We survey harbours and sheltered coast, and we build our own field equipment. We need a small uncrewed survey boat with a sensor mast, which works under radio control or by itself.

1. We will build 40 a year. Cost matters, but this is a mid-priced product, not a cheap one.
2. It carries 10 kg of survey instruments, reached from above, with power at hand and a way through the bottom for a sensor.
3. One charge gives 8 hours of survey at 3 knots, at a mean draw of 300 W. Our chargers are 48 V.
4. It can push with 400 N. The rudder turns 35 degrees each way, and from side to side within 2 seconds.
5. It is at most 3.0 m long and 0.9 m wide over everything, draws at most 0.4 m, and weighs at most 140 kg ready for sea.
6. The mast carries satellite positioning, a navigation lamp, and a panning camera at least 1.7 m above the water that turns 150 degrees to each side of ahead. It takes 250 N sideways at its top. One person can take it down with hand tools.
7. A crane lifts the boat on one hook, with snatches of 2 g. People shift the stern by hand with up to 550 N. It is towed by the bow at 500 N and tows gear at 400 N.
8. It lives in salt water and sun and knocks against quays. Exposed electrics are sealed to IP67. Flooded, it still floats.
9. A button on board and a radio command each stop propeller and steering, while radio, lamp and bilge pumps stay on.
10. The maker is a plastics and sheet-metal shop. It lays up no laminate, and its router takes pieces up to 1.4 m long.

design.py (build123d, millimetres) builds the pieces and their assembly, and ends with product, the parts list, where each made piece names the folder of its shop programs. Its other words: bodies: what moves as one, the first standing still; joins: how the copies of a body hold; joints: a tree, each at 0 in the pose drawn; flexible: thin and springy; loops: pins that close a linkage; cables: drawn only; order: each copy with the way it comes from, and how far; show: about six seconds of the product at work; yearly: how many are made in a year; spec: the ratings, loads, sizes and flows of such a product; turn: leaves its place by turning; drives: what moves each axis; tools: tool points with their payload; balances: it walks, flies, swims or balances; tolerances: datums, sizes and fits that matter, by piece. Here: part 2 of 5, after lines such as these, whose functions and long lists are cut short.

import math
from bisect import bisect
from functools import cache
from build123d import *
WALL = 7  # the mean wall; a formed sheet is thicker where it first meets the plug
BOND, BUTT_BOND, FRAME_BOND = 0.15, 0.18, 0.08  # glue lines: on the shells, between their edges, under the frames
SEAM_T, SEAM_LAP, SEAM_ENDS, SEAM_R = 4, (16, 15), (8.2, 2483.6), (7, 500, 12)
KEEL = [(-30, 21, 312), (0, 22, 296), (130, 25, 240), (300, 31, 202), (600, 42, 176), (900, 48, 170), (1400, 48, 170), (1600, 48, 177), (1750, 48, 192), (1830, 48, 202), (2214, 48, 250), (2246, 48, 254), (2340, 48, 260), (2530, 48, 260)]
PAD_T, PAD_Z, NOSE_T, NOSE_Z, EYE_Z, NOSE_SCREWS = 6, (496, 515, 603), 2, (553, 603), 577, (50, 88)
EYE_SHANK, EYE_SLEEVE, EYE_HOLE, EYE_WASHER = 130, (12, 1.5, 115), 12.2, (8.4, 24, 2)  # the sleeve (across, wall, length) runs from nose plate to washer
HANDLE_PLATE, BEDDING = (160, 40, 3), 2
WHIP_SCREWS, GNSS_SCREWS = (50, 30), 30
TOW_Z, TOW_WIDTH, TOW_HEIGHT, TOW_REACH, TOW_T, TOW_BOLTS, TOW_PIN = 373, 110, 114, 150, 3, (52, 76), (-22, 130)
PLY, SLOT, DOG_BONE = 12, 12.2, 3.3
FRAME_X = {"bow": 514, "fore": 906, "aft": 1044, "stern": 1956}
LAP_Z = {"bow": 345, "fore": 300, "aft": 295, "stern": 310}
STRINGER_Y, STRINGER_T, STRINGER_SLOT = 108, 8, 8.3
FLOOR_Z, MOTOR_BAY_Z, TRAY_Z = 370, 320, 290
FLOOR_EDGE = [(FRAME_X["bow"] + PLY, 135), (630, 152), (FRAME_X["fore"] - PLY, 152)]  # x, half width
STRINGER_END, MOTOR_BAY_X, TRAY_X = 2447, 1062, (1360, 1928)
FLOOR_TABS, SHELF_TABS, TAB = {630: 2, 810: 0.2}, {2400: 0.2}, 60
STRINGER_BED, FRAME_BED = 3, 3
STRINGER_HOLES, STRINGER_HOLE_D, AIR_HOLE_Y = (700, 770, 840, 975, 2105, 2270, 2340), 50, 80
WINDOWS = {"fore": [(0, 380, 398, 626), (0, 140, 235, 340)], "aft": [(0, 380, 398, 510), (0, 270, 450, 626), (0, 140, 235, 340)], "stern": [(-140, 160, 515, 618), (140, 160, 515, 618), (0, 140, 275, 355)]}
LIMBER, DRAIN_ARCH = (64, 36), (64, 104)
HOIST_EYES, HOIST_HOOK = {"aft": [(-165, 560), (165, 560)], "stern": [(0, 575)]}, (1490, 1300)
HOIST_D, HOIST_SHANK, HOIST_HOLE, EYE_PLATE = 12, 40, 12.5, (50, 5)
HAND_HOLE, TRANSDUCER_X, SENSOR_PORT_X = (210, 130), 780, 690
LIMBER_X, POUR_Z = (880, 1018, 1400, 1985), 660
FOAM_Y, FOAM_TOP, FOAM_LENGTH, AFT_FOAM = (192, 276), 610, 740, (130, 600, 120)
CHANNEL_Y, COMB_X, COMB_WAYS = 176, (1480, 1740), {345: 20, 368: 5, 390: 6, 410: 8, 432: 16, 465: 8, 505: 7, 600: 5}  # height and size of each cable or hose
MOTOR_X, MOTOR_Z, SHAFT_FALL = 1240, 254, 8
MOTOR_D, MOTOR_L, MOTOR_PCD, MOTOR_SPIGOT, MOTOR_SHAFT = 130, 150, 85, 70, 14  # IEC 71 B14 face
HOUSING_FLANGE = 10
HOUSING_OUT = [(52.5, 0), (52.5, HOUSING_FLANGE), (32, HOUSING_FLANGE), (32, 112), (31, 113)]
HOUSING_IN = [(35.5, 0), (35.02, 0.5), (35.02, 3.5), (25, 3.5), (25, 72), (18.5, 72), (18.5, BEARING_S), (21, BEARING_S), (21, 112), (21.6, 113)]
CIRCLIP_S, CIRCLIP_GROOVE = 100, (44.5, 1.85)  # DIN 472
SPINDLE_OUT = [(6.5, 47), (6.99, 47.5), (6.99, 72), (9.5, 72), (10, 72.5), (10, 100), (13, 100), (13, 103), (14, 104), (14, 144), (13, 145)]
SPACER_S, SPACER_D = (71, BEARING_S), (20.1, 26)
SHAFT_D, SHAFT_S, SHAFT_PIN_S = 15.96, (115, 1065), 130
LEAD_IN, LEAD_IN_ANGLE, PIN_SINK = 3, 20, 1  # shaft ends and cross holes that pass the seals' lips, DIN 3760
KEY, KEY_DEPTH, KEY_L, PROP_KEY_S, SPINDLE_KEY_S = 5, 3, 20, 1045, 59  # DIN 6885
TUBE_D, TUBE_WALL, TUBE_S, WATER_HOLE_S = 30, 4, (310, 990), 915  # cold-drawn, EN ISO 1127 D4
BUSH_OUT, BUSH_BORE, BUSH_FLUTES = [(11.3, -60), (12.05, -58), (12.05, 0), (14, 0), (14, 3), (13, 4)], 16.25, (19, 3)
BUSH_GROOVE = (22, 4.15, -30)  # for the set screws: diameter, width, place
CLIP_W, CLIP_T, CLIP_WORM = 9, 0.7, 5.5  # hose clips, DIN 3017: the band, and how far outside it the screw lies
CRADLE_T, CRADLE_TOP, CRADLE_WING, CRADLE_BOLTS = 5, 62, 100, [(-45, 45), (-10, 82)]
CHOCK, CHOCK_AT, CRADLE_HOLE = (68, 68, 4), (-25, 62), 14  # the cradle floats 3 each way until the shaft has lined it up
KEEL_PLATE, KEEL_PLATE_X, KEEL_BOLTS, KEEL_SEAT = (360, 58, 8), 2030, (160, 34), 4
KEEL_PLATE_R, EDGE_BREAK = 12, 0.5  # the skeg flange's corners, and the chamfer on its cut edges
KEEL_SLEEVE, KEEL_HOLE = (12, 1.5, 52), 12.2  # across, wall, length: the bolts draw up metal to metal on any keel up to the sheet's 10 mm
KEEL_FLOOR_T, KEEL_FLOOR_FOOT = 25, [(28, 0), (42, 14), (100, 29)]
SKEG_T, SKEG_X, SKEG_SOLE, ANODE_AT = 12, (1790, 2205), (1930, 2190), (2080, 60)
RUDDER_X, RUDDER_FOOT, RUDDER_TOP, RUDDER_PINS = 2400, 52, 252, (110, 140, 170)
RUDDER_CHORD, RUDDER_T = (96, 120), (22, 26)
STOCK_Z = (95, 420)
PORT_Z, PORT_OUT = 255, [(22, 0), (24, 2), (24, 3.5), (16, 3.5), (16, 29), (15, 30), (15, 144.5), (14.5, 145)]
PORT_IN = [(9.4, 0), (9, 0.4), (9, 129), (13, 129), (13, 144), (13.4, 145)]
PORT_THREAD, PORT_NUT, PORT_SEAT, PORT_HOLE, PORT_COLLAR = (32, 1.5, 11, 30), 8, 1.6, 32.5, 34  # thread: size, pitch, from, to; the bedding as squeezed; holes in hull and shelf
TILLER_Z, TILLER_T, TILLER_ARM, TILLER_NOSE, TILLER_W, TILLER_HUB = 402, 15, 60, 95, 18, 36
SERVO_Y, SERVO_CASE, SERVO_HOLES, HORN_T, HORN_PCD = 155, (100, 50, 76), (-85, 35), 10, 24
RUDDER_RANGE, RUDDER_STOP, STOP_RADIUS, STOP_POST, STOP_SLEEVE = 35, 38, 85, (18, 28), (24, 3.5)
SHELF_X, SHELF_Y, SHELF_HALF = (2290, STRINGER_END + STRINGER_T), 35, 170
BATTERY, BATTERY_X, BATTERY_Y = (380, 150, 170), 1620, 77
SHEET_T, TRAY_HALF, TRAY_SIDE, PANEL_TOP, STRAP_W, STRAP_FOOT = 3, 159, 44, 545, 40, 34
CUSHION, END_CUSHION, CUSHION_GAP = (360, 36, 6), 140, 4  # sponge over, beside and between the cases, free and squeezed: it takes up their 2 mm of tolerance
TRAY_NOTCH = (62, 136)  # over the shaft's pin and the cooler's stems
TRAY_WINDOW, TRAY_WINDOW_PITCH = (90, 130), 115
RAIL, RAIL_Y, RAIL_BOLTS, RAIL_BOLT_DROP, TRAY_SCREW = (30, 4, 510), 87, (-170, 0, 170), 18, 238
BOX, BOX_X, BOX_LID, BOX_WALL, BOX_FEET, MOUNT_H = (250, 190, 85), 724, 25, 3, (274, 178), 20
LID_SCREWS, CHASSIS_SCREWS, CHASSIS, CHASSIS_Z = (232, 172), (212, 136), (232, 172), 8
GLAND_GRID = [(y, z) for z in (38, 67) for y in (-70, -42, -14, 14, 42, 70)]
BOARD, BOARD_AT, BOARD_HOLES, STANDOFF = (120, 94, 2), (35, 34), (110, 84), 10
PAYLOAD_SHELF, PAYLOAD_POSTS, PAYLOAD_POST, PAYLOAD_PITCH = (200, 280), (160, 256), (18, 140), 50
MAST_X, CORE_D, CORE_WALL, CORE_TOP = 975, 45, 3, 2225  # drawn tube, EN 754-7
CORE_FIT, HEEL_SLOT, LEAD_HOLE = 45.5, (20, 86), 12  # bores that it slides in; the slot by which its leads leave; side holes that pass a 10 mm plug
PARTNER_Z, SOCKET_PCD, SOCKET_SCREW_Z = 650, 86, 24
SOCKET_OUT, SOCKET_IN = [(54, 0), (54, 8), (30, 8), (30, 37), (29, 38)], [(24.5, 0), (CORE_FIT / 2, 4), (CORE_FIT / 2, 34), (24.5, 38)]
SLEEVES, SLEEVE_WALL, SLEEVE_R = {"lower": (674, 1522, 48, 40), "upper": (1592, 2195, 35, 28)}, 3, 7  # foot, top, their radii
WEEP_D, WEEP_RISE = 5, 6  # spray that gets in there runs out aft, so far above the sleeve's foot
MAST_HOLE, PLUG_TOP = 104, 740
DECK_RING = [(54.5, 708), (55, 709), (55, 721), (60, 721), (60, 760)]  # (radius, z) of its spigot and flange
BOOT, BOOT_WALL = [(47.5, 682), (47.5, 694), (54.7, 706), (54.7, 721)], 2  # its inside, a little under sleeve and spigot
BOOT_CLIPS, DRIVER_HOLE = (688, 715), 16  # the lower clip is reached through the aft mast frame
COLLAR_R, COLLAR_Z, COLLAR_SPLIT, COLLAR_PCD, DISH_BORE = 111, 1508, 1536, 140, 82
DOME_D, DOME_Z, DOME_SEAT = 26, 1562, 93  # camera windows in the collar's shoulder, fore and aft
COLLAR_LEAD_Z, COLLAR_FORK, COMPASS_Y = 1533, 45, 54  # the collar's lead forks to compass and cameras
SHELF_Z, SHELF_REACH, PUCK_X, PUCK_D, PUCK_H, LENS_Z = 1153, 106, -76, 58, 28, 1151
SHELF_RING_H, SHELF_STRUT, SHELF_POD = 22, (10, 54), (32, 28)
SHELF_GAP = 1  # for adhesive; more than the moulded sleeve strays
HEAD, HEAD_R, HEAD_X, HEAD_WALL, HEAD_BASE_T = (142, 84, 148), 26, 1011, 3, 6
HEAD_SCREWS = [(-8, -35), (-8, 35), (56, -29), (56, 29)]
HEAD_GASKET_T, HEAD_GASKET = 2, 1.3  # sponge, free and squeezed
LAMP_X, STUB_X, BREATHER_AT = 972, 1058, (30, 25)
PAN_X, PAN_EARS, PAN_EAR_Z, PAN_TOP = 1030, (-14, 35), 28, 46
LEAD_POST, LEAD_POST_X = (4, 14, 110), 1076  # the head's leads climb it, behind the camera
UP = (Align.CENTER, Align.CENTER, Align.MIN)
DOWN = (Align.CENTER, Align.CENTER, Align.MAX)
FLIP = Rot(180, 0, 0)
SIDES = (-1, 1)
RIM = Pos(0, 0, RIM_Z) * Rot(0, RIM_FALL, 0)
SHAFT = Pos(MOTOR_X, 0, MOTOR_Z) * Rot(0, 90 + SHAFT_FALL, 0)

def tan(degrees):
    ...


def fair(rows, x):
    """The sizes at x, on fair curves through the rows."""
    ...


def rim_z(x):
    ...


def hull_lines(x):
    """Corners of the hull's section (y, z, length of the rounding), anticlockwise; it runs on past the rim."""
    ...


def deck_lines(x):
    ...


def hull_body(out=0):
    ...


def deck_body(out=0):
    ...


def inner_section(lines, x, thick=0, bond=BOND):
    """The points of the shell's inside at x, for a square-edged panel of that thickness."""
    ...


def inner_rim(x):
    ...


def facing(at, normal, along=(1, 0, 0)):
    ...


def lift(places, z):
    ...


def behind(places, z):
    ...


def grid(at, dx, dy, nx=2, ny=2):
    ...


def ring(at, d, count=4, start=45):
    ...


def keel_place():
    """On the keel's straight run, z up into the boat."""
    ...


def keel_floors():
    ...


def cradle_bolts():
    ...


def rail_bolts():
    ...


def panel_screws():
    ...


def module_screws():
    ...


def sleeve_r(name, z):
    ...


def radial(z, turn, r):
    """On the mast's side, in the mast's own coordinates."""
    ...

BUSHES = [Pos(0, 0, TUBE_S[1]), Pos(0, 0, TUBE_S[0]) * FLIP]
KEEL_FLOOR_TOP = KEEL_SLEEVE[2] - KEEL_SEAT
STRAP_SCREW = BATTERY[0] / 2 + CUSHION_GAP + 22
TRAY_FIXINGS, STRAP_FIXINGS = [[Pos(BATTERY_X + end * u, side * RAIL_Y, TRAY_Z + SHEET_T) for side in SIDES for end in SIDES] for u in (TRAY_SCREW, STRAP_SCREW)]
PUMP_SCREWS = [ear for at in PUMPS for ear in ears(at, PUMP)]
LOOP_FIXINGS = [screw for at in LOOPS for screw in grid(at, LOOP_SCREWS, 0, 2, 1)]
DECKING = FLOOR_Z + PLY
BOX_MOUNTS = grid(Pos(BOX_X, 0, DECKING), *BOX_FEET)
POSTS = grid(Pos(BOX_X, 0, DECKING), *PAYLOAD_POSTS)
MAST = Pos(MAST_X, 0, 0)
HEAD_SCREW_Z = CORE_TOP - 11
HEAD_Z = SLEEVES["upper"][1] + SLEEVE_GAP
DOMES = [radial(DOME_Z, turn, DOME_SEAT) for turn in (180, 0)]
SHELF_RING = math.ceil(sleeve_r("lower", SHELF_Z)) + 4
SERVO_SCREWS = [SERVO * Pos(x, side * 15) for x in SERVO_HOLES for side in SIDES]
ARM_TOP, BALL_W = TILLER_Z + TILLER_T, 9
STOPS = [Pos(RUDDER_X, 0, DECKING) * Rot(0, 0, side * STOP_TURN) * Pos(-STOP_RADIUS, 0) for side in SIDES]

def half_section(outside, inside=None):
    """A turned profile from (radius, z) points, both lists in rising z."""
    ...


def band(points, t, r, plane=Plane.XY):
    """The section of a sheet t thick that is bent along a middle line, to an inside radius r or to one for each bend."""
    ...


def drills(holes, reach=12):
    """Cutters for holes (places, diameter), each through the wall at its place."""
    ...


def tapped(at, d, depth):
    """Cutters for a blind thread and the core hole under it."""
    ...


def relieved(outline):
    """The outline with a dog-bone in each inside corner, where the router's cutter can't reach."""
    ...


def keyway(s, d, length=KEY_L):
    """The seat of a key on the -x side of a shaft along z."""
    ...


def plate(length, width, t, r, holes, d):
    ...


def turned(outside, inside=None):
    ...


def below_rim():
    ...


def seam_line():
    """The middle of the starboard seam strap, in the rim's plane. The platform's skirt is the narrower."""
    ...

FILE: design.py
def make_whip_bedding():
    with BuildPart() as pad:
        add(plate(66, 44, BEDDING, 6, grid(Pos(), *WHIP_SCREWS), 5.5))
        add(drills([([Pos()], 8)]), mode=Mode.SUBTRACT)
    return pad.part


def make_aerial_bedding():
    with BuildPart() as pad:
        Cylinder(PUCK_D / 2, BEDDING, align=UP)
        add(drills([([Pos()], 8), (grid(Pos(), 0, GNSS_SCREWS, 1, 2), 4.5)]), mode=Mode.SUBTRACT)
    return pad.part


def make_starboard_tow_cheek():
    """Its z points aft from the transom, its y up."""
    mid, top = TOW_WIDTH / 2 - TOW_T / 2, TOW_HEIGHT / 2
    with BuildPart() as bracket:
        extrude(band([(1, TOW_T / 2), (mid, TOW_T / 2), (mid, TOW_REACH)], TOW_T, 1.25 * TOW_T, Plane.XZ), top, both=True)
        with BuildSketch(Plane.YZ):
            Polygon((-top, 0), (top, 0), (top, 30), (top - 8, 84), (TOW_PIN[0], TOW_REACH + 4), (-top, 120), align=None)
            fillet(vertices().filter_by_position(Axis.Y, 60, 200), 16)
            with BuildSketch(mode=Mode.SUBTRACT):
                Polygon((-38, 30), (38, 30), (32, 78), (4, 104), (-38, 104), align=None)
                fillet(vertices(), 8)
            with Locations(Pos(-4, 67) * Rot(0, 0, -35)):
                Rectangle(120, 12)
            with Locations(TOW_PIN):
                Circle(5.25, mode=Mode.SUBTRACT)
        extrude(amount=TOW_WIDTH, both=True, mode=Mode.INTERSECT)
        add(drills([(grid(Pos(), *TOW_BOLTS), 9)]), mode=Mode.SUBTRACT)
    return bracket.part


def make_port_tow_cheek():
    with BuildPart() as cheek:
        add(make_starboard_tow_cheek().mirror(Plane.YZ))
    return cheek.part


def make_tow_backing_plate():
    return plate(TOW_WIDTH - 16, TOW_HEIGHT, SHEET_T, 8, grid(Pos(), *TOW_BOLTS), 9)


def make_tow_bedding():
    return plate(TOW_WIDTH - 16, TOW_HEIGHT, BEDDING, 8, grid(Pos(), *TOW_BOLTS), 9)


TOW_SLEEVE = (16, 2.5, TOW_WIDTH - 2 * TOW_T)  # across, wall, length


def make_tow_sleeve():
    d, wall, length = TOW_SLEEVE
    with BuildPart() as sleeve:
        Cylinder(d / 2, length)
        Hole(d / 2 - wall)
    return sleeve.part


# ---------------------------------------------------------------- the frame inside
def frame_outline(x, thick=0, bed=0):
    """The boat's inside at x, round the seam straps; its x lies across the boat and its y up."""
    low, high = inner_section(hull_lines, x, thick, FRAME_BOND + bed)[1:-1], inner_section(deck_lines, x, thick, BOND + bed)[1:-1]
    rim = inner_rim(x - thick / 2) - bed
    with BuildSketch() as outline:
        with BuildLine():
            for p in (low, high):
                for k in range(0, len(p), 3):
                    ThreePointArc(*p[k:k + 3])
                    if k:
                        Line(p[k - 1], p[k])
            Polyline(low[-1], (rim, rim_z(x)), high[0])
            Polyline(high[-1], (-rim, rim_z(x)), low[0])
        make_face()
        with Locations(*[(side * rim, rim_z(x) - SEAM_LAP[0] - 1 - bed) for side in SIDES]):
            Rectangle(4 * SEAM_T, sum(SEAM_LAP) + 2 + 2 * bed, align=(Align.CENTER, Align.MIN), mode=Mode.SUBTRACT)
    return outline.sketch


def bulkhead(name, mortises=()):
    """A frame, slotted for the stringers."""
    x = FRAME_X[name]
    with BuildSketch() as outline:
        add(frame_outline(x, PLY, FRAME_BED))
        with Locations(*[(side * STRINGER_Y, LAP_Z[name]) for side in SIDES]):
            Rectangle(STRINGER_SLOT, 200, align=(Align.CENTER, Align.MAX), mode=Mode.SUBTRACT)
        for y, width, z0, z1 in WINDOWS.get(name, ()):
            with Locations((y, (z0 + z1) / 2)):
                RectangleRounded(width, z1 - z0, 24, mode=Mode.SUBTRACT)
        if name in WINDOWS:
            with Locations((0, fair(KEEL, x)[1] + WALL)):
                RectangleRounded(*LIMBER, 8, mode=Mode.SUBTRACT)
        for z in mortises:
            with Locations(*[(side * TAB, z + PLY / 2) for side in SIDES]):
                Rectangle(TAB + 0.2, SLOT, mode=Mode.SUBTRACT)
    return relieved(outline.sketch)


def make_frame_bed(name):
    """Elastic adhesive round a frame; only the collision bulkhead's crosses the bilge. It is laid in two goes, for hull and deck"""
    x = FRAME_X[name]
    with BuildPart() as bed:
        loft([frame_outline(x + side * PLY / 2).moved(Pos(0, 0, side * PLY / 2)) for side in SIDES], ruled=True)
        extrude(frame_outline(x, PLY, FRAME_BED), PLY, both=True, mode=Mode.SUBTRACT)
        if name in WINDOWS:
            Box(2 * STRINGER_Y + STRINGER_T, 2 * LAP_Z[name], 2 * PLY, mode=Mode.SUBTRACT)
        else:
            add([Plane.YZ.offset(x).to_local_coords(make_stringer().moved(Pos(0, side * STRINGER_Y))) for side in SIDES], mode=Mode.SUBTRACT)
    return bed.part


def make_collision_bulkhead():
    with BuildPart() as frame:
        extrude(bulkhead("bow"), PLY / 2, both=True)
        add(drills([([Pos(0, POUR_Z)], 30)]), mode=Mode.SUBTRACT)  # for the bow's foam
    return frame.part


def hoist_holes(name):
    return [Pos(y, z, PLY / 2) for y, z in HOIST_EYES[name]]


def make_fore_mast_frame():
    with BuildPart() as frame:
        extrude(bulkhead("fore", (FLOOR_Z, PARTNER_Z)), PLY / 2, both=True)
    return frame.part


def make_aft_mast_frame():
    driver = Pos(BOOT[0][0] + BOOT_WALL + CLIP_WORM, BOOT_CLIPS[0])
    with BuildPart() as frame:
        extrude(bulkhead("aft", (FLOOR_Z, PARTNER_Z)), PLY / 2, both=True)
        add(drills([(hoist_holes("aft"), HOIST_HOLE), ([driver], DRIVER_HOLE)], 20), mode=Mode.SUBTRACT)
    return frame.part


def loop_pilots():
    return [Pos(at.position.Y, at.position.Z) for at in LOOP_FIXINGS]


def make_aft_bulkhead():
    with BuildPart() as frame:
        extrude(bulkhead("stern"), PLY / 2, both=True)
        add(drills([([Pos(at.position.Y, at.position.Z) for at in PUMP_SCREWS], 8), ([Pos(side * 178, 340) for side in SIDES], 30), (loop_pilots(), 3)]), mode=Mode.SUBTRACT)
        add(drills([(hoist_holes("stern"), HOIST_HOLE)], 20), mode=Mode.SUBTRACT)
    return frame.part


@cache
def make_eye_plate():
    return make_ring(HOIST_HOLE, *EYE_PLATE)


STRINGER_START = FRAME_X["bow"] - PLY / 2


def stringer_stations(start):
    return [start + (STRINGER_END - start) * k / 30 for k in range(31)]


def bottom_z(x, y):
    """The inside of the hull's sloping bottom."""
    a, b = inner_section(hull_lines, x, bond=FRAME_BOND)[9:11]
    return a.Y + (b.Y - a.Y) * (y - a.X) / (b.X - a.X)


@cache
def make_stringer():
    bottom = lambda x: (x, bottom_z(x, STRINGER_Y + STRINGER_T / 2) + STRINGER_BED + FRAME_BOND)
    keel = [bottom(x) for x in stringer_stations(STRINGER_START)]
    with BuildPart() as stringer:
        with BuildSketch(Plane.XZ):
            with BuildLine():
                Spline(*keel)
                Polyline(keel[-1], (STRINGER_END, FLOOR_Z), (TRAY_X[1] + 10, FLOOR_Z), (TRAY_X[1] + 10, TRAY_Z), (TRAY_X[0] - 4, TRAY_Z), (TRAY_X[0] - 4, MOTOR_BAY_Z),
                         (MOTOR_BAY_X + 20, MOTOR_BAY_Z), (MOTOR_BAY_X, FLOOR_Z), (STRINGER_START, FLOOR_Z), keel[0])
            make_face()
            with Locations(*[(x, FLOOR_Z) for x in FLOOR_TABS | SHELF_TABS]):
                Rectangle(TAB, 2 * PLY)
            with Locations(*[(FRAME_X[name], LAP_Z[name]) for name in FRAME_X]):
                Rectangle(SLOT, 200, align=(Align.CENTER, Align.MIN), mode=Mode.SUBTRACT)
            with Locations(*map(bottom, LIMBER_X)):
                Circle(12, mode=Mode.SUBTRACT)
            with Locations(*[(x, (z + FLOOR_Z) / 2) for x, z in map(bottom, STRINGER_HOLES)]):
                Circle(STRINGER_HOLE_D / 2, mode=Mode.SUBTRACT)
            with Locations(*[Pos(at.position.X, at.position.Z) * Rot(0, 0, -at.orientation.Y) for at in lift(keel_floors(), KEEL_FLOOR_TOP + FRAME_BOND)]):
                Rectangle(KEEL_FLOOR_T + 7, KEEL_FLOOR_TOP, align=(Align.CENTER, Align.MAX), mode=Mode.SUBTRACT)
            for bolts, d in ((cradle_bolts(), CRADLE_HOLE), (rail_bolts(), 6.6)):
                with Locations(*[(at.position.X, at.position.Z) for at in bolts if at.position.Y > 0]):
                    Circle(d / 2, mode=Mode.SUBTRACT)
        extrude(amount=STRINGER_T / 2, both=True)
    return stringer.part


@cache
def make_starboard_stringer_bed():
    inboard, outboard = [STRINGER_Y + side * STRINGER_T / 2 for side in SIDES]
    section = lambda x, low, high: Wire.make_polygon([(x, inboard, low), (x, outboard, high), (x, outboard, high + STRINGER_BED), (x, inboard, high + STRINGER_BED)])
    with BuildPart() as bed:
        add(Solid.make_loft([section(x, bottom_z(x, inboard), bottom_z(x, outboard)) for x in stringer_stations(STRINGER_START + PLY)]))
    return bed.part


def make_port_stringer_bed():
    with BuildPart() as bed:
        add(make_starboard_stringer_bed().mirror(Plane.XZ))
    return bed.part


def make_stern_floor():
    """It ties the stringers' ends to the hull, against the rudder's side load on their shelf. The bilge drains through its arch."""
    back = Plane.YZ.offset(STRINGER_END + STRINGER_T)
    inside = back.to_local_coords(section(hull_body(-WALL), back))
    with BuildPart() as web:
        with BuildSketch():
            add(inside.moved(Pos(0, FRAME_BOND)))
            Rectangle(2 * STRINGER_Y + STRINGER_T, 2 * (FLOOR_Z - 1), mode=Mode.INTERSECT)
            with Locations((0, fair(KEEL, STRINGER_END)[1] + WALL)):
                RectangleRounded(*DRAIN_ARCH, 24, mode=Mode.SUBTRACT)
        extrude(amount=STRINGER_T)
    return web.part


def floor_holes():
    return grid(facing((0, KEEL_FLOOR_TOP, 0), (0, 1, 0)), KEEL_BOLTS[1], 0, 2, 1)


@cache
def make_keel_floor():
    """It carries the skeg's side load into notches of the stringers. Its x lies across the boat, and y = 0 is the hull's outside."""
    end = STRINGER_Y + STRINGER_T / 2
    half = [(x, y + WALL + FRAME_BOND) for x, y in KEEL_FLOOR_FOOT + [(end, KEEL_FLOOR_FOOT[-1][1])]] + [(end, KEEL_FLOOR_TOP)]
    with BuildPart() as beam:
        with BuildSketch():
            Polygon(*half, *[(-x, y) for x, y in half[::-1]], align=None)
        extrude(amount=KEEL_FLOOR_T / 2, both=True)
        add(drills([(floor_holes(), KEEL_HOLE)], KEEL_FLOOR_TOP), mode=Mode.SUBTRACT)
    return beam.part


def floor(corners, tabs, middle=0):
    with BuildSketch() as outline:
        Polygon(*[(x, middle + side * y) for side in SIDES for x, y in corners[::-side]], align=None)
        fillet(vertices(), 10)
        for x, play in tabs.items():
            with Locations(*[(x, side * STRINGER_Y) for side in SIDES]):
                Rectangle(TAB + play, STRINGER_SLOT, mode=Mode.SUBTRACT)
    return relieved(outline.sketch)


def make_fore_floor():
    with BuildPart() as board:
        extrude(floor(FLOOR_EDGE, FLOOR_TABS), PLY)
        add(drills([(lift(BOX_MOUNTS + POSTS, -DECKING), 8), ([Pos(FRAME_X["fore"] - PLY, GLAND_GRID[4][0])], 30)], 20), mode=Mode.SUBTRACT)
        with BuildSketch(), Locations((BOX_X, 0)):
            RectangleRounded(*HAND_HOLE, 30)
        extrude(amount=PLY, mode=Mode.SUBTRACT)
    return board.part


def make_steering_shelf():
    with BuildPart() as board:
        extrude(floor([(SHELF_X[0], SHELF_HALF), (SHELF_X[1], SHELF_HALF)], SHELF_TABS, SHELF_Y), PLY)
        add(drills([(lift(SERVO_SCREWS + STOPS, -DECKING), 8), ([Pos(RUDDER_X, 0)], PORT_COLLAR)], 20), mode=Mode.SUBTRACT)
        with BuildSketch(), Locations((RUDDER_X + sum(SERVO_HOLES) / 2, SERVO_Y)):
            RectangleRounded(SERVO_CASE[0] + 1, SERVO_CASE[1] + 1, 5)
        extrude(amount=PLY, mode=Mode.SUBTRACT)
    return board.part


def mast_plate(bore):
    clear = FRAME_X["aft"] - FRAME_X["fore"] - PLY
    with BuildSketch() as outline:
        Rectangle(clear, 2 * STRINGER_Y + 60)
        with GridLocations(0, 2 * TAB, 1, 2):
            Rectangle(clear + 2 * PLY, TAB)
    with BuildPart() as board:
        extrude(relieved(outline.sketch), PLY)
        Hole(bore / 2)
        with PolarLocations(SOCKET_PCD / 2, 4, 45):
            Hole(4)
        with GridLocations(0, 2 * AIR_HOLE_Y, 1, 2):
            Hole(15)
    return board.part


def make_step_plate():
    return mast_plate(CORE_D - 2 * CORE_WALL - 3)


def make_partner_plate():
    return mast_plate(CORE_D + 2)


@cache
def make_starboard_foam():
    """Poured against the hull's side behind a former, which is then taken out."""
    (inboard, outboard), start = FOAM_Y, FRAME_X["aft"] + PLY / 2
    with BuildPart() as foam:
        add(hull_body(-WALL))
        add(below_rim().moved(Pos(0, 0, -SEAM_LAP[0] - BOND)), mode=Mode.INTERSECT)
        add(Solid.make_box(FOAM_LENGTH, 300, FOAM_TOP, Plane((start, inboard, 0))), mode=Mode.INTERSECT)
        add(Solid.make_box(FOAM_LENGTH, outboard - inboard, FOAM_TOP - FLOOR_Z, Plane((start, inboard, FLOOR_Z))))
    return foam.part


def make_port_foam():
    with BuildPart() as foam:
        add(make_starboard_foam().mirror(Plane.XZ))
    return foam.part


@cache
def make_cable_comb():
    """It stands on the side foam and grips cables and hoses, which are pushed in through its slits."""
    back = FOAM_Y[0] - BOND
    with BuildPart() as comb:
        with BuildSketch():
            with Locations((back, FOAM_TOP)):
                Rectangle(2 * (back - CHANNEL_Y), FOAM_TOP - min(COMB_WAYS) + 18, align=(Align.MAX, Align.MAX))
            for z, d in COMB_WAYS.items():
                with Locations((CHANNEL_Y, z)):
                    Circle(d / 2 + 0.5, mode=Mode.SUBTRACT)
                    Rectangle(20, 0.6 * d, align=(Align.MAX, Align.CENTER), mode=Mode.SUBTRACT)
        extrude(amount=PAD_T)
    return comb.part


def make_aft_foam():
    """Poured behind the aft bulkhead, over caps on the pumps' nuts."""
    with BuildPart() as block:
        with Locations((FRAME_X["stern"] + PLY / 2, 0, FLOOR_Z)):
            Box(*AFT_FOAM, align=(Align.MIN, Align.CENTER, Align.MIN))
        add(drills([(behind(PUMP_SCREWS, PLY), 22)], 5), mode=Mode.SUBTRACT)
    return block.part


def make_bow_foam():
    """Poured through the collision bulkhead; it also fills the tip round the breasthook and the eye's nut, which is drawn empty"""
    start = EYE_SHANK - 4
    void = Solid.make_box(FRAME_X["bow"] - PLY / 2 - start, 800, 900, Plane((start, -400, 0)))
    edge, (low, high) = [(x, y - SEAM_T / 2 - 0.5) for x, y in seam_line()[1:6]], SEAM_LAP
    with BuildPart() as foam:
        with BuildSketch(Plane(RIM).offset(-low - 5)):  # between the seam straps
            Polygon(*[(x, -y) for x, y in edge], *edge[::-1], align=None)
        extrude(amount=low + high + 10)
        add(void, mode=Mode.INTERSECT)
        add([hull_body(-WALL) & void & below_rim().moved(Pos(0, 0, -low - BOND)), (deck_body(-WALL - 0.5) & void) - below_rim().moved(Pos(0, 0, high + BOND))])
    return foam.part


# ---------------------------------------------------------------- drive line and skeg
def make_thrust_housing():
    with BuildPart() as housing:
        revolve(half_section(HOUSING_OUT, HOUSING_IN), Axis.Z)
        with Locations((0, 0, CIRCLIP_S)):
            Cylinder(CIRCLIP_GROOVE[0] / 2, CIRCLIP_GROOVE[1], align=UP, mode=Mode.SUBTRACT)
        with PolarLocations(MOTOR_PCD / 2, 4, 45):
            Hole(3.3)
    return housing.part


def shaft_pin(d):
    return facing((-d / 2, 0, SHAFT_PIN_S), (-1, 0, 0), (0, 1, 0))


SPINDLE_TAP, SPINDLE_IN = 16, [(8, SHAFT_S[0]), (8, SPINDLE_OUT[-1][1] - 0.6), (8.6, SPINDLE_OUT[-1][1])]


def make_thrust_spindle():
    with BuildPart() as spindle:
        revolve(half_section(SPINDLE_OUT, [(0, SPINDLE_OUT[0][1]), (0, SHAFT_S[0]), *SPINDLE_IN]), Axis.Z)
        add([keyway(SPINDLE_KEY_S, MOTOR_SHAFT)] + tapped(Pos(0, 0, SPINDLE_OUT[0][1]) * FLIP, 5, SPINDLE_TAP) + drills([([shaft_pin(0)], 6)], 20), mode=Mode.SUBTRACT)
    return spindle.part


END_WASHER_T = 5


def make_spindle_washer():
    with BuildPart() as washer:
        Cylinder(9, END_WASHER_T, align=UP)
        Hole(2.75)
    return washer.part


def make_bearing_spacer():
    return turned([(SPACER_D[1] / 2, s) for s in SPACER_S], [(SPACER_D[0] / 2, s) for s in SPACER_S])


SHAFT_TAP = 18


def sealed_shaft(lead, end):
    """A ground shaft along z, tapered at the end that is pushed through the seals."""
    r = SHAFT_D / 2
    return turned(sorted([(r - LEAD_IN * tan(LEAD_IN_ANGLE), lead), (r, lead + math.copysign(LEAD_IN, end - lead)), (r, end)], key=lambda p: p[1]))


def mouths(pin):
    """Both ends of a cross hole, whose place is on the shaft's axis."""
    return lift([pin, pin * FLIP], SHAFT_D / 2)


def countersinks(pin, d):
    return [Solid.make_cone(d / 2 + 2 * PIN_SINK, d / 2 - PIN_SINK, 3 * PIN_SINK, Plane(at)) for at in behind(mouths(pin), -PIN_SINK)]


def make_propeller_shaft():
    with BuildPart() as shaft:
        add(sealed_shaft(*SHAFT_S))
        add([keyway(PROP_KEY_S, 16)] + drills([([shaft_pin(0)], 6)]) + countersinks(shaft_pin(0), 6) + tapped(Pos(0, 0, SHAFT_S[1]), 8, SHAFT_TAP), mode=Mode.SUBTRACT)
    return shaft.part


def water_holes():
    return [facing((0, side * TUBE_D / 2, WATER_HOLE_S), (0, side, 0)) for side in SIDES]


BUSH_SEAT = (24, 62)


def bush_screws():
    return [at * radial(BUSH_GROOVE[2], turn, TUBE_D / 2) for at in BUSHES for turn in (90, 270)]


def make_stern_tube():
    d, depth = BUSH_SEAT
    with BuildPart() as tube:
        with Locations((0, 0, TUBE_S[0])):
            Cylinder(TUBE_D / 2, TUBE_S[1] - TUBE_S[0], align=UP)
        Hole(TUBE_D / 2 - TUBE_WALL, 2000)
        with Locations(*BUSHES):
            add(turned([(d / 2 - 2, -depth - 1), (d / 2 - 0.25, -depth), (d / 2, -depth), (d / 2, 0)]), mode=Mode.SUBTRACT)
        add(drills([(water_holes(), 6), (bush_screws(), 3)], 8), mode=Mode.SUBTRACT)
    return tube.part


@cache
def make_stern_bush():
    """One in each end of the tube, held by set screws; the seal's bellows covers the forward pair. Water passes by four flutes."""
    (d, width, z), r = BUSH_GROOVE, BUSH_OUT[1][0]
    groove = [(r, z - width / 2), (d / 2, z - width / 2), (d / 2, z + width / 2), (r, z + width / 2)]
    with BuildPart() as bush:
        revolve(half_section(BUSH_OUT[:2] + groove + BUSH_OUT[2:], [(BUSH_BORE / 2, BUSH_OUT[0][1]), (BUSH_BORE / 2, BUSH_OUT[-1][1] - 1), (BUSH_BORE / 2 + 1, BUSH_OUT[-1][1])]), Axis.Z)
        with PolarLocations(0, 2, 0, 180):
            Box(*BUSH_FLUTES, 200, mode=Mode.SUBTRACT)
    return bush.part


def make_motor_cradle():
    """In the shaft's coordinates: x points down."""
    half, web = STRINGER_Y - STRINGER_T / 2 - CHOCK[2], HOUSING_FLANGE + CRADLE_T / 2
    mid = half - CRADLE_T / 2
    with BuildPart() as cradle:
        extrude(band([(-mid, CRADLE_WING), (-mid, web), (mid, web), (mid, CRADLE_WING)], CRADLE_T, 1.6 * CRADLE_T, Plane.YZ), CRADLE_TOP, both=True)
        with BuildSketch():
            Polygon((-CRADLE_TOP, -half), (12, -half), (12, 26 - half), (56, -34), (56, 34), (12, half - 26), (12, half), (-CRADLE_TOP, half), align=None)
            fillet(vertices().filter_by_position(Axis.Y, 20 - half, half - 20), 10)
            Circle(HOUSING_OUT[2][0] + 0.5, mode=Mode.SUBTRACT)
            with PolarLocations(MOTOR_PCD / 2, 4, 45):
                Circle(3.3, mode=Mode.SUBTRACT)
        extrude(amount=CRADLE_WING, mode=Mode.INTERSECT)
        add(drills([([SHAFT.inverse() * at for at in cradle_bolts()], 9)], 25), mode=Mode.SUBTRACT)
    return cradle.part


@cache
def make_chock():
    """Resin poured between cradle and stringer, and round the bolts in their wide holes, once the shaft turns freely"""
    with BuildPart() as chock:
        with BuildSketch(Plane.XZ):
            with Locations(CHOCK_AT):
                RectangleRounded(*CHOCK[:2], 4)
            with Locations(*CRADLE_BOLTS):
                Circle(4, mode=Mode.SUBTRACT)
        extrude(amount=CHOCK[2] / 2, both=True)
    return chock.part


def make_skeg_flange():
    with BuildPart() as flange:
        with BuildSketch():
            RectangleRounded(*KEEL_PLATE[:2], KEEL_PLATE_R)
        extrude(amount=KEEL_PLATE[2])
        chamfer(flange.edges().filter_by(Plane.XY), EDGE_BREAK)
        with GridLocations(*KEEL_BOLTS, 3, 2):
            Hole(4)
    return flange.part


def make_skeg_bedding():
    """Sealant, laid on thick: the sleeves place the skeg from the hull's true inside, and it fills whatever gap the keel's wall leaves."""
    return plate(*KEEL_PLATE[:2], KEEL_SEAT, KEEL_PLATE_R, grid(Pos(), *KEEL_BOLTS, 3, 2), KEEL_SLEEVE[0])


@cache
def make_keel_backing_plate():
    return plate(KEEL_FLOOR_T, KEEL_BOLTS[1] + KEEL_FLOOR_T, SHEET_T, 4, grid(Pos(), 0, KEEL_BOLTS[1], 1, 2), 8.5)


@cache
def make_keel_sleeve():
    d, wall, length = KEEL_SLEEVE
    return make_ring(d - 2 * wall, d, length)


def tube_edge(x, side):
    """On the stern tube's top (1) or underside (-1)."""
    return x, MOTOR_Z - (x - MOTOR_X) * tan(SHAFT_FALL) + side * TUBE_D / 2 / math.cos(math.radians(SHAFT_FALL))


def make_skeg_web():
    under = [(keel_place() * Pos(end * (KEEL_PLATE[0] / 2 - 10), 0, -KEEL_SEAT - KEEL_PLATE[2])).position for end in SIDES]
    with BuildPart() as web:
        with BuildSketch(Plane.XZ):
            Polygon(tube_edge(under[0].X, 1), tube_edge(SKEG_X[1], 1), *[(p.X, p.Z) for p in under[::-1]], align=None)
        extrude(amount=SKEG_T / 2, both=True)
    return web.part


def make_skeg_fin():
    """It guards the propeller and is the boat's ballast."""
    with BuildPart() as fin:
        with BuildSketch(Plane.XZ):
            Polygon(tube_edge(SKEG_X[0], -1), (SKEG_SOLE[0], 0), (SKEG_SOLE[1], 0), tube_edge(SKEG_X[1], -1), align=None)
            fillet(vertices().group_by(Axis.Y)[0], 30)
            with Locations(ANODE_AT):
                Circle(4, mode=Mode.SUBTRACT)
        extrude(amount=SKEG_T / 2, both=True)
    return fin.part


# ---------------------------------------------------------------- steering
def foil(chord, thick):
    """A NACA section with a blunt tail, about a stock at 28% of its chord."""
    half = lambda u: 5 * thick * (0.2969 * u ** 0.5 - 0.126 * u - 0.3516 * u ** 2 + 0.2843 * u ** 3 - 0.1015 * u ** 4) + 0.8 * u
    top = [((u - 0.28) * chord, half(u)) for u in (0.0125, 0.05, 0.12, 0.28, 0.5, 0.75, 1)]
    with BuildSketch() as section:
        with BuildLine():
            skin_ = Spline(*top[::-1], (-0.28 * chord, 0), *[(x, -y) for x, y in top])
            Line(skin_ @ 1, skin_ @ 0)
        make_face()
    return section.sketch


def stock_pins():
    return [facing((0, 0, z), (0, 1, 0)) for z in RUDDER_PINS]


TILLER_PIN = facing((0, 0, TILLER_Z + TILLER_T / 2), (0, 1, 0))


def make_rudder_blade():
    with BuildPart() as blade:
        loft([foil(chord, thick).moved(Pos(0, 0, z)) for chord, thick, z in zip(RUDDER_CHORD, RUDDER_T, (RUDDER_FOOT, RUDDER_TOP))])
        with Locations((0, 0, STOCK_Z[0])):
            Cylinder(8.15, 200, align=UP, mode=Mode.SUBTRACT)
        add(drills([(stock_pins(), 5)], 20), mode=Mode.SUBTRACT)
    return blade.part


def make_rudder_stock():
    with BuildPart() as stock:
        add(sealed_shaft(*STOCK_Z[::-1]))
        add(drills([(stock_pins() + [TILLER_PIN], 5)]) + countersinks(TILLER_PIN, 5), mode=Mode.SUBTRACT)
    return stock.part


def make_rudder_tube():
    """It comes in from below; a nut inside draws its flange up on the bedding."""
    return turned(PORT_OUT, PORT_IN)


def make_rudder_bedding():
    return make_ring(PORT_THREAD[0], 2 * PORT_OUT[1][0], BEDDING)


def make_rudder_backing_ring():
    return make_ring(PORT_HOLE, 52, SHEET_T)


def lever(reach):
    with BuildSketch() as outline:
        with Locations((-reach / 2, 0)):
            SlotOverall(reach, TILLER_W)
        Circle(TILLER_HUB / 2)
        fillet([v for v in vertices() if abs(abs(v.Y) - TILLER_W / 2) < 0.01 and abs(v.X) < TILLER_HUB / 2], 8)
    return outline.sketch


def make_tiller():
    """Its nose meets the stops."""
    with BuildPart() as tiller:
        extrude(lever(TILLER_NOSE).moved(Pos(0, 0, TILLER_Z)), TILLER_T)
        add(drills([([Pos(0, 0, ARM_TOP)], 16), ([Pos(-TILLER_ARM, 0, ARM_TOP)], 6), ([TILLER_PIN], 5)], 20), mode=Mode.SUBTRACT)
    return tiller.part


def make_servo_horn():
    with BuildPart() as horn:
        extrude(lever(TILLER_ARM + TILLER_W / 2), HORN_T)
        add(drills([([Pos()], 10), ([Pos(-TILLER_ARM, 0)], 6), (ring(Pos(), HORN_PCD), 4.5)], 20), mode=Mode.SUBTRACT)
    return horn.part


@cache
def make_stop_post():
    return make_ring(6.6, *STOP_POST)


@cache
def make_stop_sleeve():
    d, wall = STOP_SLEEVE
    return make_ring(d - 2 * wall, d, STOP_POST[1])


# ---------------------------------------------------------------- battery tray and electronics
@cache
def make_tray_rail():
    leg, t, length = RAIL
    with BuildPart() as rail:
        with BuildSketch(Plane.YZ):
            Polygon((0, 0), (leg, 0), (leg, t), (t, t), (t, leg), (0, leg), align=None)
        extrude(amount=length / 2, both=True)
        add(drills(rail_holes(), 6), mode=Mode.SUBTRACT)
    return rail.part


def rail_holes():
    spots = [end * u for u in (TRAY_SCREW, STRAP_SCREW) for end in SIDES]
    return [([facing((u, 0, RAIL_BOLT_DROP), (0, -1, 0)) for u in RAIL_BOLTS], 6.6), ([Pos(u, STRINGER_Y - STRINGER_T / 2 - RAIL_Y, 0) * FLIP for u in spots], 8.7)]


def make_battery_tray():
    """Its aft end is bent up as the panel for the power gear."""
    t, (x0, x1) = SHEET_T, TRAY_X
    z, mid = TRAY_Z + t / 2, TRAY_HALF - t / 2
    with BuildPart() as tray:
        extrude(band([(x0, z), (x1 - t / 2, z), (x1 - t / 2, PANEL_TOP)], t, t, Plane.XZ), TRAY_HALF - 2 * t, both=True)
        extrude(band([(-mid, TRAY_Z + TRAY_SIDE), (-mid, z), (mid, z), (mid, TRAY_Z + TRAY_SIDE)], t, t, Plane.YZ.offset(BATTERY_X)), BATTERY[0] / 2, both=True)
        with BuildSketch(Plane.XY.offset(TRAY_Z)):
            with Locations((x0, 0)):
                RectangleRounded(2 * TRAY_NOTCH[0], TRAY_NOTCH[1], 12)
            with Locations((BATTERY_X, 0)), GridLocations(TRAY_WINDOW_PITCH, 0, 3, 1):
                RectangleRounded(*TRAY_WINDOW, 12)
        extrude(amount=t, mode=Mode.SUBTRACT)
        add(drills([(TRAY_FIXINGS + STRAP_FIXINGS, 6.6), (panel_screws(), 6.4)]), mode=Mode.SUBTRACT)
    return tray.part

@cache
def make_battery_strap():
    t = SHEET_T
    leg, top = BATTERY[0] / 2 + CUSHION_GAP + t / 2, BATTERY[2] + CUSHION_GAP + t / 2
    with BuildPart() as strap:
        extrude(band([(-leg - STRAP_FOOT, t / 2), (-leg, t / 2), (-leg, top), (leg, top), (leg, t / 2), (leg + STRAP_FOOT, t / 2)], t, t, Plane.XZ), STRAP_W / 2, both=True)
        add(drills([(grid(Pos(), 2 * STRAP_SCREW, 0, 2, 1), 6.6)]), mode=Mode.SUBTRACT)
    return strap.part


def cushion(length):
    with BuildPart() as pad:
        with BuildSketch():
            RectangleRounded(length, CUSHION[1], 4)
        extrude(amount=CUSHION[2])
    return pad.part


@cache
def make_battery_cushion():
    return cushion(CUSHION[0])


@cache
def make_end_cushion():
    return cushion(END_CUSHION)


def make_payload_shelf():
    """Instruments are bolted to its grid of holes, or strapped through its slots."""
    with BuildPart() as shelf:
        add(plate(*PAYLOAD_SHELF, SHEET_T, 12, grid(Pos(), *PAYLOAD_POSTS) + grid(Pos(), PAYLOAD_PITCH, PAYLOAD_PITCH, 4, 5), 6.6))
        with BuildSketch(), GridLocations(1.5 * PAYLOAD_PITCH, PAYLOAD_POSTS[1], 2, 2):
            SlotOverall(32, 6)
        extrude(amount=SHEET_T, mode=Mode.SUBTRACT)
    return shelf.part


POST_ENDS, POST_TAP = [Pos(0, 0, PAYLOAD_POST[1]), FLIP], 16


@cache
def make_payload_post():
    with BuildPart() as post:
        Cylinder(PAYLOAD_POST[0] / 2, PAYLOAD_POST[1], align=UP)
        add([cutter for at in POST_ENDS for cutter in tapped(at, 6, POST_TAP)], mode=Mode.SUBTRACT)
    return post.part


def chassis_taps():
    return module_screws() + grid(Pos(*BOARD_AT), *BOARD_HOLES)


def make_chassis_plate():
    with BuildPart() as chassis:
        with BuildSketch():
            Rectangle(*CHASSIS)
            chamfer(vertices(), 12)
        extrude(amount=SHEET_T)
        add(drills([(grid(Pos(), *CHASSIS_SCREWS), 4.5), (chassis_taps(), 3)]), mode=Mode.SUBTRACT)
    return chassis.part


def make_distribution_board():
    return plate(*BOARD, 3, grid(Pos(), *BOARD_HOLES), 3.2)


# ---------------------------------------------------------------- mast; its pieces stand about the mast's axis, at their own heights
def socket_taps():
    return [radial(SOCKET_SCREW_Z, turn, SOCKET_OUT[2][0]) for turn in (0, 180)]


@cache
def make_mast_socket():
    """Step and partner are lined up on a length of the core's tube while the frame's glue sets"""
    with BuildPart() as socket:
        revolve(half_section(SOCKET_OUT, SOCKET_IN), Axis.Z)
        add(drills([(ring(Pos(), SOCKET_PCD), 6.6), (socket_taps(), 6)]), mode=Mode.SUBTRACT)
    return socket.part


def cable_ways():
    return [radial(z, turn, CORE_D / 2) for z, turn in ((SHELF_Z + 10, 180), (LENS_Z, 0), (COLLAR_LEAD_Z, 90))]


def core_holes():
    r = CORE_D / 2
    return [([radial(DECKING + SOCKET_SCREW_Z, turn, r) for turn in (90, 270)], 6.6), ([radial(HEAD_SCREW_Z, turn, r) for turn in (90, 270)], 3), (cable_ways(), LEAD_HOLE)]


def make_mast_core():
    with BuildPart() as core:
        with Locations((0, 0, DECKING)):
            Cylinder(CORE_D / 2, CORE_TOP - DECKING, align=UP)
        Hole(CORE_D / 2 - CORE_WALL, 3000)
        add(drills(core_holes(), 8), mode=Mode.SUBTRACT)
        with BuildSketch(Plane.YZ), Locations((0, DECKING)):
            SlotOverall(2 * HEEL_SLOT[1], HEEL_SLOT[0], rotation=90)
        extrude(amount=-CORE_D, mode=Mode.SUBTRACT)
    return core.part


def sleeve_body(name, out=0):
    foot, top, r0, r1 = SLEEVES[name]
    with BuildPart() as body:
        with Locations((0, 0, foot - out)):
            Cone(r0 + out, r1 + out, top - foot + 2 * out, align=UP)
        fillet(edges().filter_by(GeomType.CIRCLE), SLEEVE_R + out)
    return body.part


def sleeve_holes(name):
    foot, top = SLEEVES[name][:2]
    side = lambda z, turn: radial(z, turn, sleeve_r(name, z))
    ends = ([Pos(0, 0, foot) * FLIP, Pos(0, 0, top)], CORE_FIT)
    if name == "upper":
        return [ends, ([side(foot + WEEP_RISE, 0)], WEEP_D)]
    return [ends, ([side(SHELF_Z + 10, 180), side(LENS_Z, 0)], LEAD_HOLE), ([side(PLUG_TOP + 4.5, 0)], 8)]


def mast_sleeve(name):
    with BuildPart() as sleeve:
        add(sleeve_body(name))
        add([sleeve_body(name, -SLEEVE_WALL), *drills(sleeve_holes(name), 8)], mode=Mode.SUBTRACT)
    return sleeve.part


def make_lower_mast():
    return mast_sleeve("lower")


def make_upper_mast():
    return mast_sleeve("upper")


def make_deck_ring():
    """Bonded under the deck on a plug through both holes, it carries the mast's boot"""
    with BuildPart() as collar:
        with Locations(MAST * Rot(0, 0, 45)):
            add(turned(DECK_RING, [(MAST_HOLE / 2, DECK_RING[end][1]) for end in (0, -1)]))
        add(deck_body(-WALL - BOND), mode=Mode.INTERSECT)
    return collar.part


def make_mast_boot():
    """Clipped to deck ring and mast; its cone lets the mast stand or move anywhere in the deck's hole"""
    return turned([(r + BOOT_WALL, z - drop) for (r, z), drop in zip(BOOT, (0, 0.5, 0.5, 0))], BOOT)


def make_mast_plug():
    """Rubber poured into the lower sleeve's foot through the hole that then drains it"""
    with BuildPart() as plug:
        add(sleeve_body("lower", -SLEEVE_WALL))
        Cylinder(MAST_HOLE / 2, PLUG_TOP, align=UP, mode=Mode.INTERSECT)
        Cylinder(CORE_D / 2, CORE_TOP, align=UP, mode=Mode.SUBTRACT)
    return plug.part


@cache
def make_collar_dish():
    """One of the two covers under the collar, each on two screws; water runs out through its hole."""
    foot, seam, r, bore = COLLAR_Z, COLLAR_SPLIT, COLLAR_R, DISH_BORE / 2
    with BuildPart() as dish:
        with BuildSketch(Plane.XZ):
            with BuildLine():
                Polyline((r - 3, seam - 3), (r - 3, seam + 3), (r - 6, seam + 3), (r - 6, seam - 4), (r - 31, foot + 3), (bore, foot + 3), (bore, foot), (r - 30, foot))
                ThreePointArc((r - 30, foot), (r - 12, foot + 11), (r, seam))
                Polyline((r, seam), (r - 3, seam), (r - 3, seam - 3))
            make_face()
        revolve(axis=Axis.Z)
        with Locations(*ring(Pos(0, 0, foot), COLLAR_PCD)):
            Cylinder(7, seam - foot, align=UP)
            Cylinder(4.5, seam - foot - 4, align=UP, mode=Mode.SUBTRACT)
            Cylinder(2.3, 80, mode=Mode.SUBTRACT)
        add(drills([([Pos(COLLAR_PCD / 2, 0, foot)], 8)], 8), mode=Mode.SUBTRACT)
        split(bisect_by=Plane.YZ.offset(BOND))
    return dish.part


@cache
def make_collar_cowl():
    """Two of these, each with its camera, are bonded round the core; the whole is too wide for the powder bed"""
    seam, top, r, bore, hub = COLLAR_SPLIT, SLEEVES["upper"][0], COLLAR_R, CORE_D / 2 + BOND, COLLAR_LEAD_Z + LEAD_HOLE
    with BuildPart() as cowl:
        with Locations(*lift(DOMES, -20)):  # the cameras' bosses, which end in the wall
            Cylinder(DOME_D / 2 + 4, 60, align=UP)
        revolve(half_section([(r - 1.5, seam + 8), (r - 9.5, seam + 19), (r - 22, top - 15.5), (r - 39, top - 1)]), Axis.Z, mode=Mode.INTERSECT)
        with BuildSketch(Plane.XZ):
            with BuildLine():
                Polyline((r - 2.7, seam + 8), (r - 2.7, seam), (r, seam), (r, seam + 8), (r - 8, seam + 19))
                ThreePointArc((r - 8, seam + 19), (r - 21, top - 15), (r - 38, top))
                Polyline((r - 38, top), (bore, top), (bore, hub), (bore + 4, hub), (bore + 4, top - 3), (r - 40, top - 3))
                ThreePointArc((r - 40, top - 3), (r - 24, top - 17), (r - 11, seam + 18))
                Line((r - 11, seam + 18), (r - 2.7, seam + 7))
            make_face()
        revolve(axis=Axis.Z)
        with Locations(*DOMES):
            Cylinder(DOME_D / 2 + 2, 10, align=DOWN)
        add(drills([(DOMES, 19.2)], 30) + drills([(lift(DOMES, 20), DOME_D + 2)], 20), mode=Mode.SUBTRACT)
        with BuildSketch(Plane.XY.offset(seam)), PolarLocations(COLLAR_PCD / 2, 4, 45):
            Circle(5.5)
        extrude(until=Until.NEXT)
        with Locations(*ring(Pos(0, 0, seam), COLLAR_PCD)):
            Cylinder(1.7, 20, align=UP, mode=Mode.SUBTRACT)
        split(bisect_by=Plane.YZ.offset(BOND / 2))
    return cowl.part


def make_mast_shelf():
    """A ring with aerial shelf and strut in front, camera pod behind. It is clear of the taper: the camera's cable bush sets its height, and it is bonded there."""
    with BuildPart() as shelf:
        with Locations((0, 0, SHELF_Z)):
            Cylinder(SHELF_RING, SHELF_RING_H, align=DOWN)
        with BuildSketch(Plane.XY.offset(SHELF_Z)):
            with Locations((-SHELF_REACH / 2, 0)):
                SlotOverall(SHELF_REACH, PUCK_D)
        extrude(amount=-5)
        with BuildSketch(Plane.XZ):
            Polygon((-88, SHELF_Z - 4), (-40, SHELF_Z - SHELF_STRUT[1]), (-40, SHELF_Z - 40), (-74, SHELF_Z - 4), align=None)
        extrude(amount=SHELF_STRUT[0] / 2, both=True)
        with BuildSketch(Plane.YZ.offset(30)):
            with Locations((0, LENS_Z)):
                RectangleRounded(*SHELF_POD, 6)
        extrude(amount=50)
        add([sleeve_body("lower", SHELF_GAP), *drills([(grid(Pos(PUCK_X, 0, SHELF_Z), 0, GNSS_SCREWS, 1, 2), 4.5), ([radial(LENS_Z, 0, 50)], LEAD_HOLE + 1)]),
             *drills([([radial(LENS_Z, 0, 80)], 19.2)], 26)], mode=Mode.SUBTRACT)
    return shelf.part


def make_shelf_bond():
    """Adhesive in the gap under ring and strut"""
    with BuildPart() as bond:
        with Locations((0, 0, SHELF_Z)):
            Cylinder(SHELF_RING, SHELF_RING_H, align=DOWN)
            Box(SHELF_RING, SHELF_STRUT[0], SHELF_STRUT[1] - 5, align=(Align.MAX, Align.CENTER, Align.MAX))
        add(sleeve_body("lower", SHELF_GAP), mode=Mode.INTERSECT)
        add([sleeve_body("lower"), *drills([([radial(LENS_Z, 0, SHELF_RING)], LEAD_HOLE + 2)])], mode=Mode.SUBTRACT)
    return bond.part


def head_screws():
    return [Pos(x, y) for x, y in HEAD_SCREWS]


HUB_R, HUB_TOP = CORE_D / 2 + 5, CORE_TOP + 3


def make_head_base():
    hub = Pos(MAST_X - HEAD_X, 0)
    with BuildPart() as base:
        with BuildSketch():
            RectangleRounded(*HEAD[:2], HEAD_R)
        extrude(amount=HEAD_BASE_T)
        with Locations(hub):
            Cylinder(HUB_R, HUB_TOP - HEAD_Z, align=UP)
            Cylinder(CORE_FIT / 2, CORE_TOP - HEAD_Z, align=UP, mode=Mode.SUBTRACT)
            Hole(8.2)
        with Locations(*head_screws()):  # the cover stops on these
            Cylinder(4, HEAD_BASE_T + HEAD_GASKET, align=UP)
        with Locations((LEAD_POST_X - HEAD_X, 0, HEAD_BASE_T)):
            Box(*LEAD_POST, align=UP)
        with Locations(*[(PAN_X - HEAD_X + x, 0, HEAD_BASE_T) for x in PAN_EARS]):  # posts for the pan servo
            Box(7, 16, PAN_EAR_Z, align=UP)
            with Locations((0, 0, PAN_EAR_Z)):
                Cylinder(1.15, 10, align=DOWN, mode=Mode.SUBTRACT)
        add(drills([(head_screws(), 4.5), ([Pos(*BREATHER_AT)], 8.4), ([hub * radial(HEAD_SCREW_Z - HEAD_Z, turn, HUB_R) for turn in (90, 270)], 3.4)], 8), mode=Mode.SUBTRACT)
    return base.part


def head_wall():
    with BuildSketch() as section:
        RectangleRounded(*HEAD[:2], HEAD_R)
        RectangleRounded(HEAD[0] - 2 * HEAD_WALL, HEAD[1] - 2 * HEAD_WALL, HEAD_R - HEAD_WALL, mode=Mode.SUBTRACT)
        with Locations(*head_screws()):
            Circle(7)
    return section.sketch


def make_head_gasket():
    with BuildPart() as gasket:
        extrude(head_wall(), HEAD_GASKET_T)
        add(drills([(head_screws(), 8.2)]), mode=Mode.SUBTRACT)
    return gasket.part


def make_head_cover():
    """Red-tinted resin, polished: it passes radio, and the near infrared that the camera sees by."""
    with BuildPart() as cover:
        with BuildSketch():
            RectangleRounded(*HEAD[:2], HEAD_R)
        extrude(amount=HEAD[2])
        fillet(edges().group_by(Axis.Z)[-1], 4)
        with BuildSketch():
            RectangleRounded(HEAD[0] - 2 * HEAD_WALL, HEAD[1] - 2 * HEAD_WALL, HEAD_R - HEAD_WALL)
        extrude(amount=HEAD[2] - HEAD_WALL, mode=Mode.SUBTRACT)
        extrude(head_wall(), 18)
        add(drills([(head_screws(), 5.1), ([Pos(x - HEAD_X, 0, HEAD[2]) for x in (LAMP_X, STUB_X)], 12.5)], 8) + drills([(head_screws(), 4.5)]), mode=Mode.SUBTRACT)
    return cover.part


BRACKET_T, CAMERA_Z, CAMERA_BACK = 1.5, 46, 14


def camera_screws():
    return grid(facing((CAMERA_BACK, 0, CAMERA_Z), (1, 0, 0), (0, 1, 0)), 20, 0, 2, 1)


def make_camera_bracket():
    t = BRACKET_T
    with BuildPart() as bracket:
        extrude(band([(-12, t / 2), (CAMERA_BACK - t / 2, t / 2), (CAMERA_BACK - t / 2, CAMERA_Z + 10)], t, t, Plane.XZ), 16, both=True)
        add(drills([(grid(Pos(), 0, 14, 1, 2) + camera_screws(), 3.4)], 4), mode=Mode.SUBTRACT)
    return bracket.part


# ---------------------------------------------------------------- standard parts
def hexagon(flats, height, z=0):
    with BuildPart() as prism:
        with BuildSketch(Plane.XY.offset(z)):
            RegularPolygon(flats / 2, 6, major_radius=False)
        extrude(amount=height)
    return prism.part


FLATS = {3: 5.5, 4: 7, 5: 8, 6: 10, 8: 13, 10: 16, 12: 18, 16: 24, 20: 30, 22: 27, 32: 41}
SOCKET_KEY = {3: 2.5, 4: 3, 5: 4, 6: 5, 8: 6}


@cache
def make_cap_screw(d, length):
    with BuildPart() as screw:
        Cylinder(d / 2, length, align=DOWN)
        Cylinder({3: 5.5, 4: 7, 5: 8.5, 6: 10, 8: 13}[d] / 2, d, align=UP)
        add(hexagon(SOCKET_KEY[d], d, 0.45 * d), mode=Mode.SUBTRACT)
    return screw.part


@cache
def make_button_screw(d, length):
    r, h = {3: 5.7, 4: 7.6, 5: 9.5, 6: 10.5}[d] / 2, 0.55 * d
    with BuildPart() as screw:
        revolve(half_section([(d / 2, -length), (d / 2, 0), (r, 0), (r, 0.15 * h), (0.8 * r, 0.65 * h), (0.45 * r, h)]), Axis.Z)
        add(hexagon({3: 2, 4: 2.5, 5: 3, 6: 4}[d], h, 0.3 * h), mode=Mode.SUBTRACT)
    return screw.part


@cache
def make_bolt(d, length):
    with BuildPart() as bolt:
        Cylinder(d / 2, length, align=DOWN)
        add(hexagon(FLATS[d], {6: 4, 8: 5.3, 10: 6.4}[d]))
    return bolt.part


@cache
def make_tapping_screw(d, length):
    with BuildPart() as screw:
        revolve(half_section([(0.1 * d, -length), (d / 2, 0.8 * d - length), (d / 2, 0), (0.95 * d, 0), (0.95 * d, 0.48 * d), (0.62 * d, 0.83 * d)]), Axis.Z)
        with Locations((0, 0, 0.83 * d)), PolarLocations(0, 2, 0, 180):
            Box(d, 0.2 * d, 0.8 * d, mode=Mode.SUBTRACT)
    return screw.part


@cache
def make_set_screw(d, length):
    with BuildPart() as screw:
        Cylinder(d / 2, length, align=DOWN)
        add(hexagon(d / 2, d / 2, -d / 2), mode=Mode.SUBTRACT)
    return screw.part


@cache
def make_thumb_screw():
    """DIN 653; its knurl is left off"""
    return turned([(2.4, -16), (3, -15.4), (3, 0), (12, 0), (12, 4.5), (11.5, 5)])


@cache
def make_nut(d, height):
    with BuildPart() as nut:
        add(hexagon(FLATS[d], height))
        Hole(d / 2)
    return nut.part


@cache
def make_lock_nut(d):
    height = {5: 4.7, 6: 5.2, 8: 6.8, 10: 8.4, 12: 10.8}[d]
    with BuildPart() as nut:
        add(hexagon(FLATS[d], height))
        Cylinder(0.47 * FLATS[d], height + 0.3 * d, align=UP)
        Hole(d / 2)
    return nut.part


@cache
def make_ring(bore, outside, height):
    with BuildPart() as piece:
        Cylinder(outside / 2, height, align=UP)
        Hole(bore / 2)
    return piece.part


@cache
def make_spring_pin(d, length):
    """As fitted; it is a tenth thicker when free."""
    with BuildPart() as pin:
        revolve(half_section([(0.4 * d, 0), (d / 2, 0.2 * d), (d / 2, length - 0.2 * d), (0.4 * d, length)], [(0.3 * d, 0), (0.3 * d, length)]), Axis.Z)
        Box(0.12 * d, d, length, align=(Align.CENTER, Align.MAX, Align.MIN), mode=Mode.SUBTRACT)
    return pin.part


@cache
def make_grooved_pin(d, length):
    """Its grooves are left off"""
    return turned([(0.4 * d, 0), (d / 2, 0.2 * d), (d / 2, length - 0.2 * d), (0.4 * d, length)])
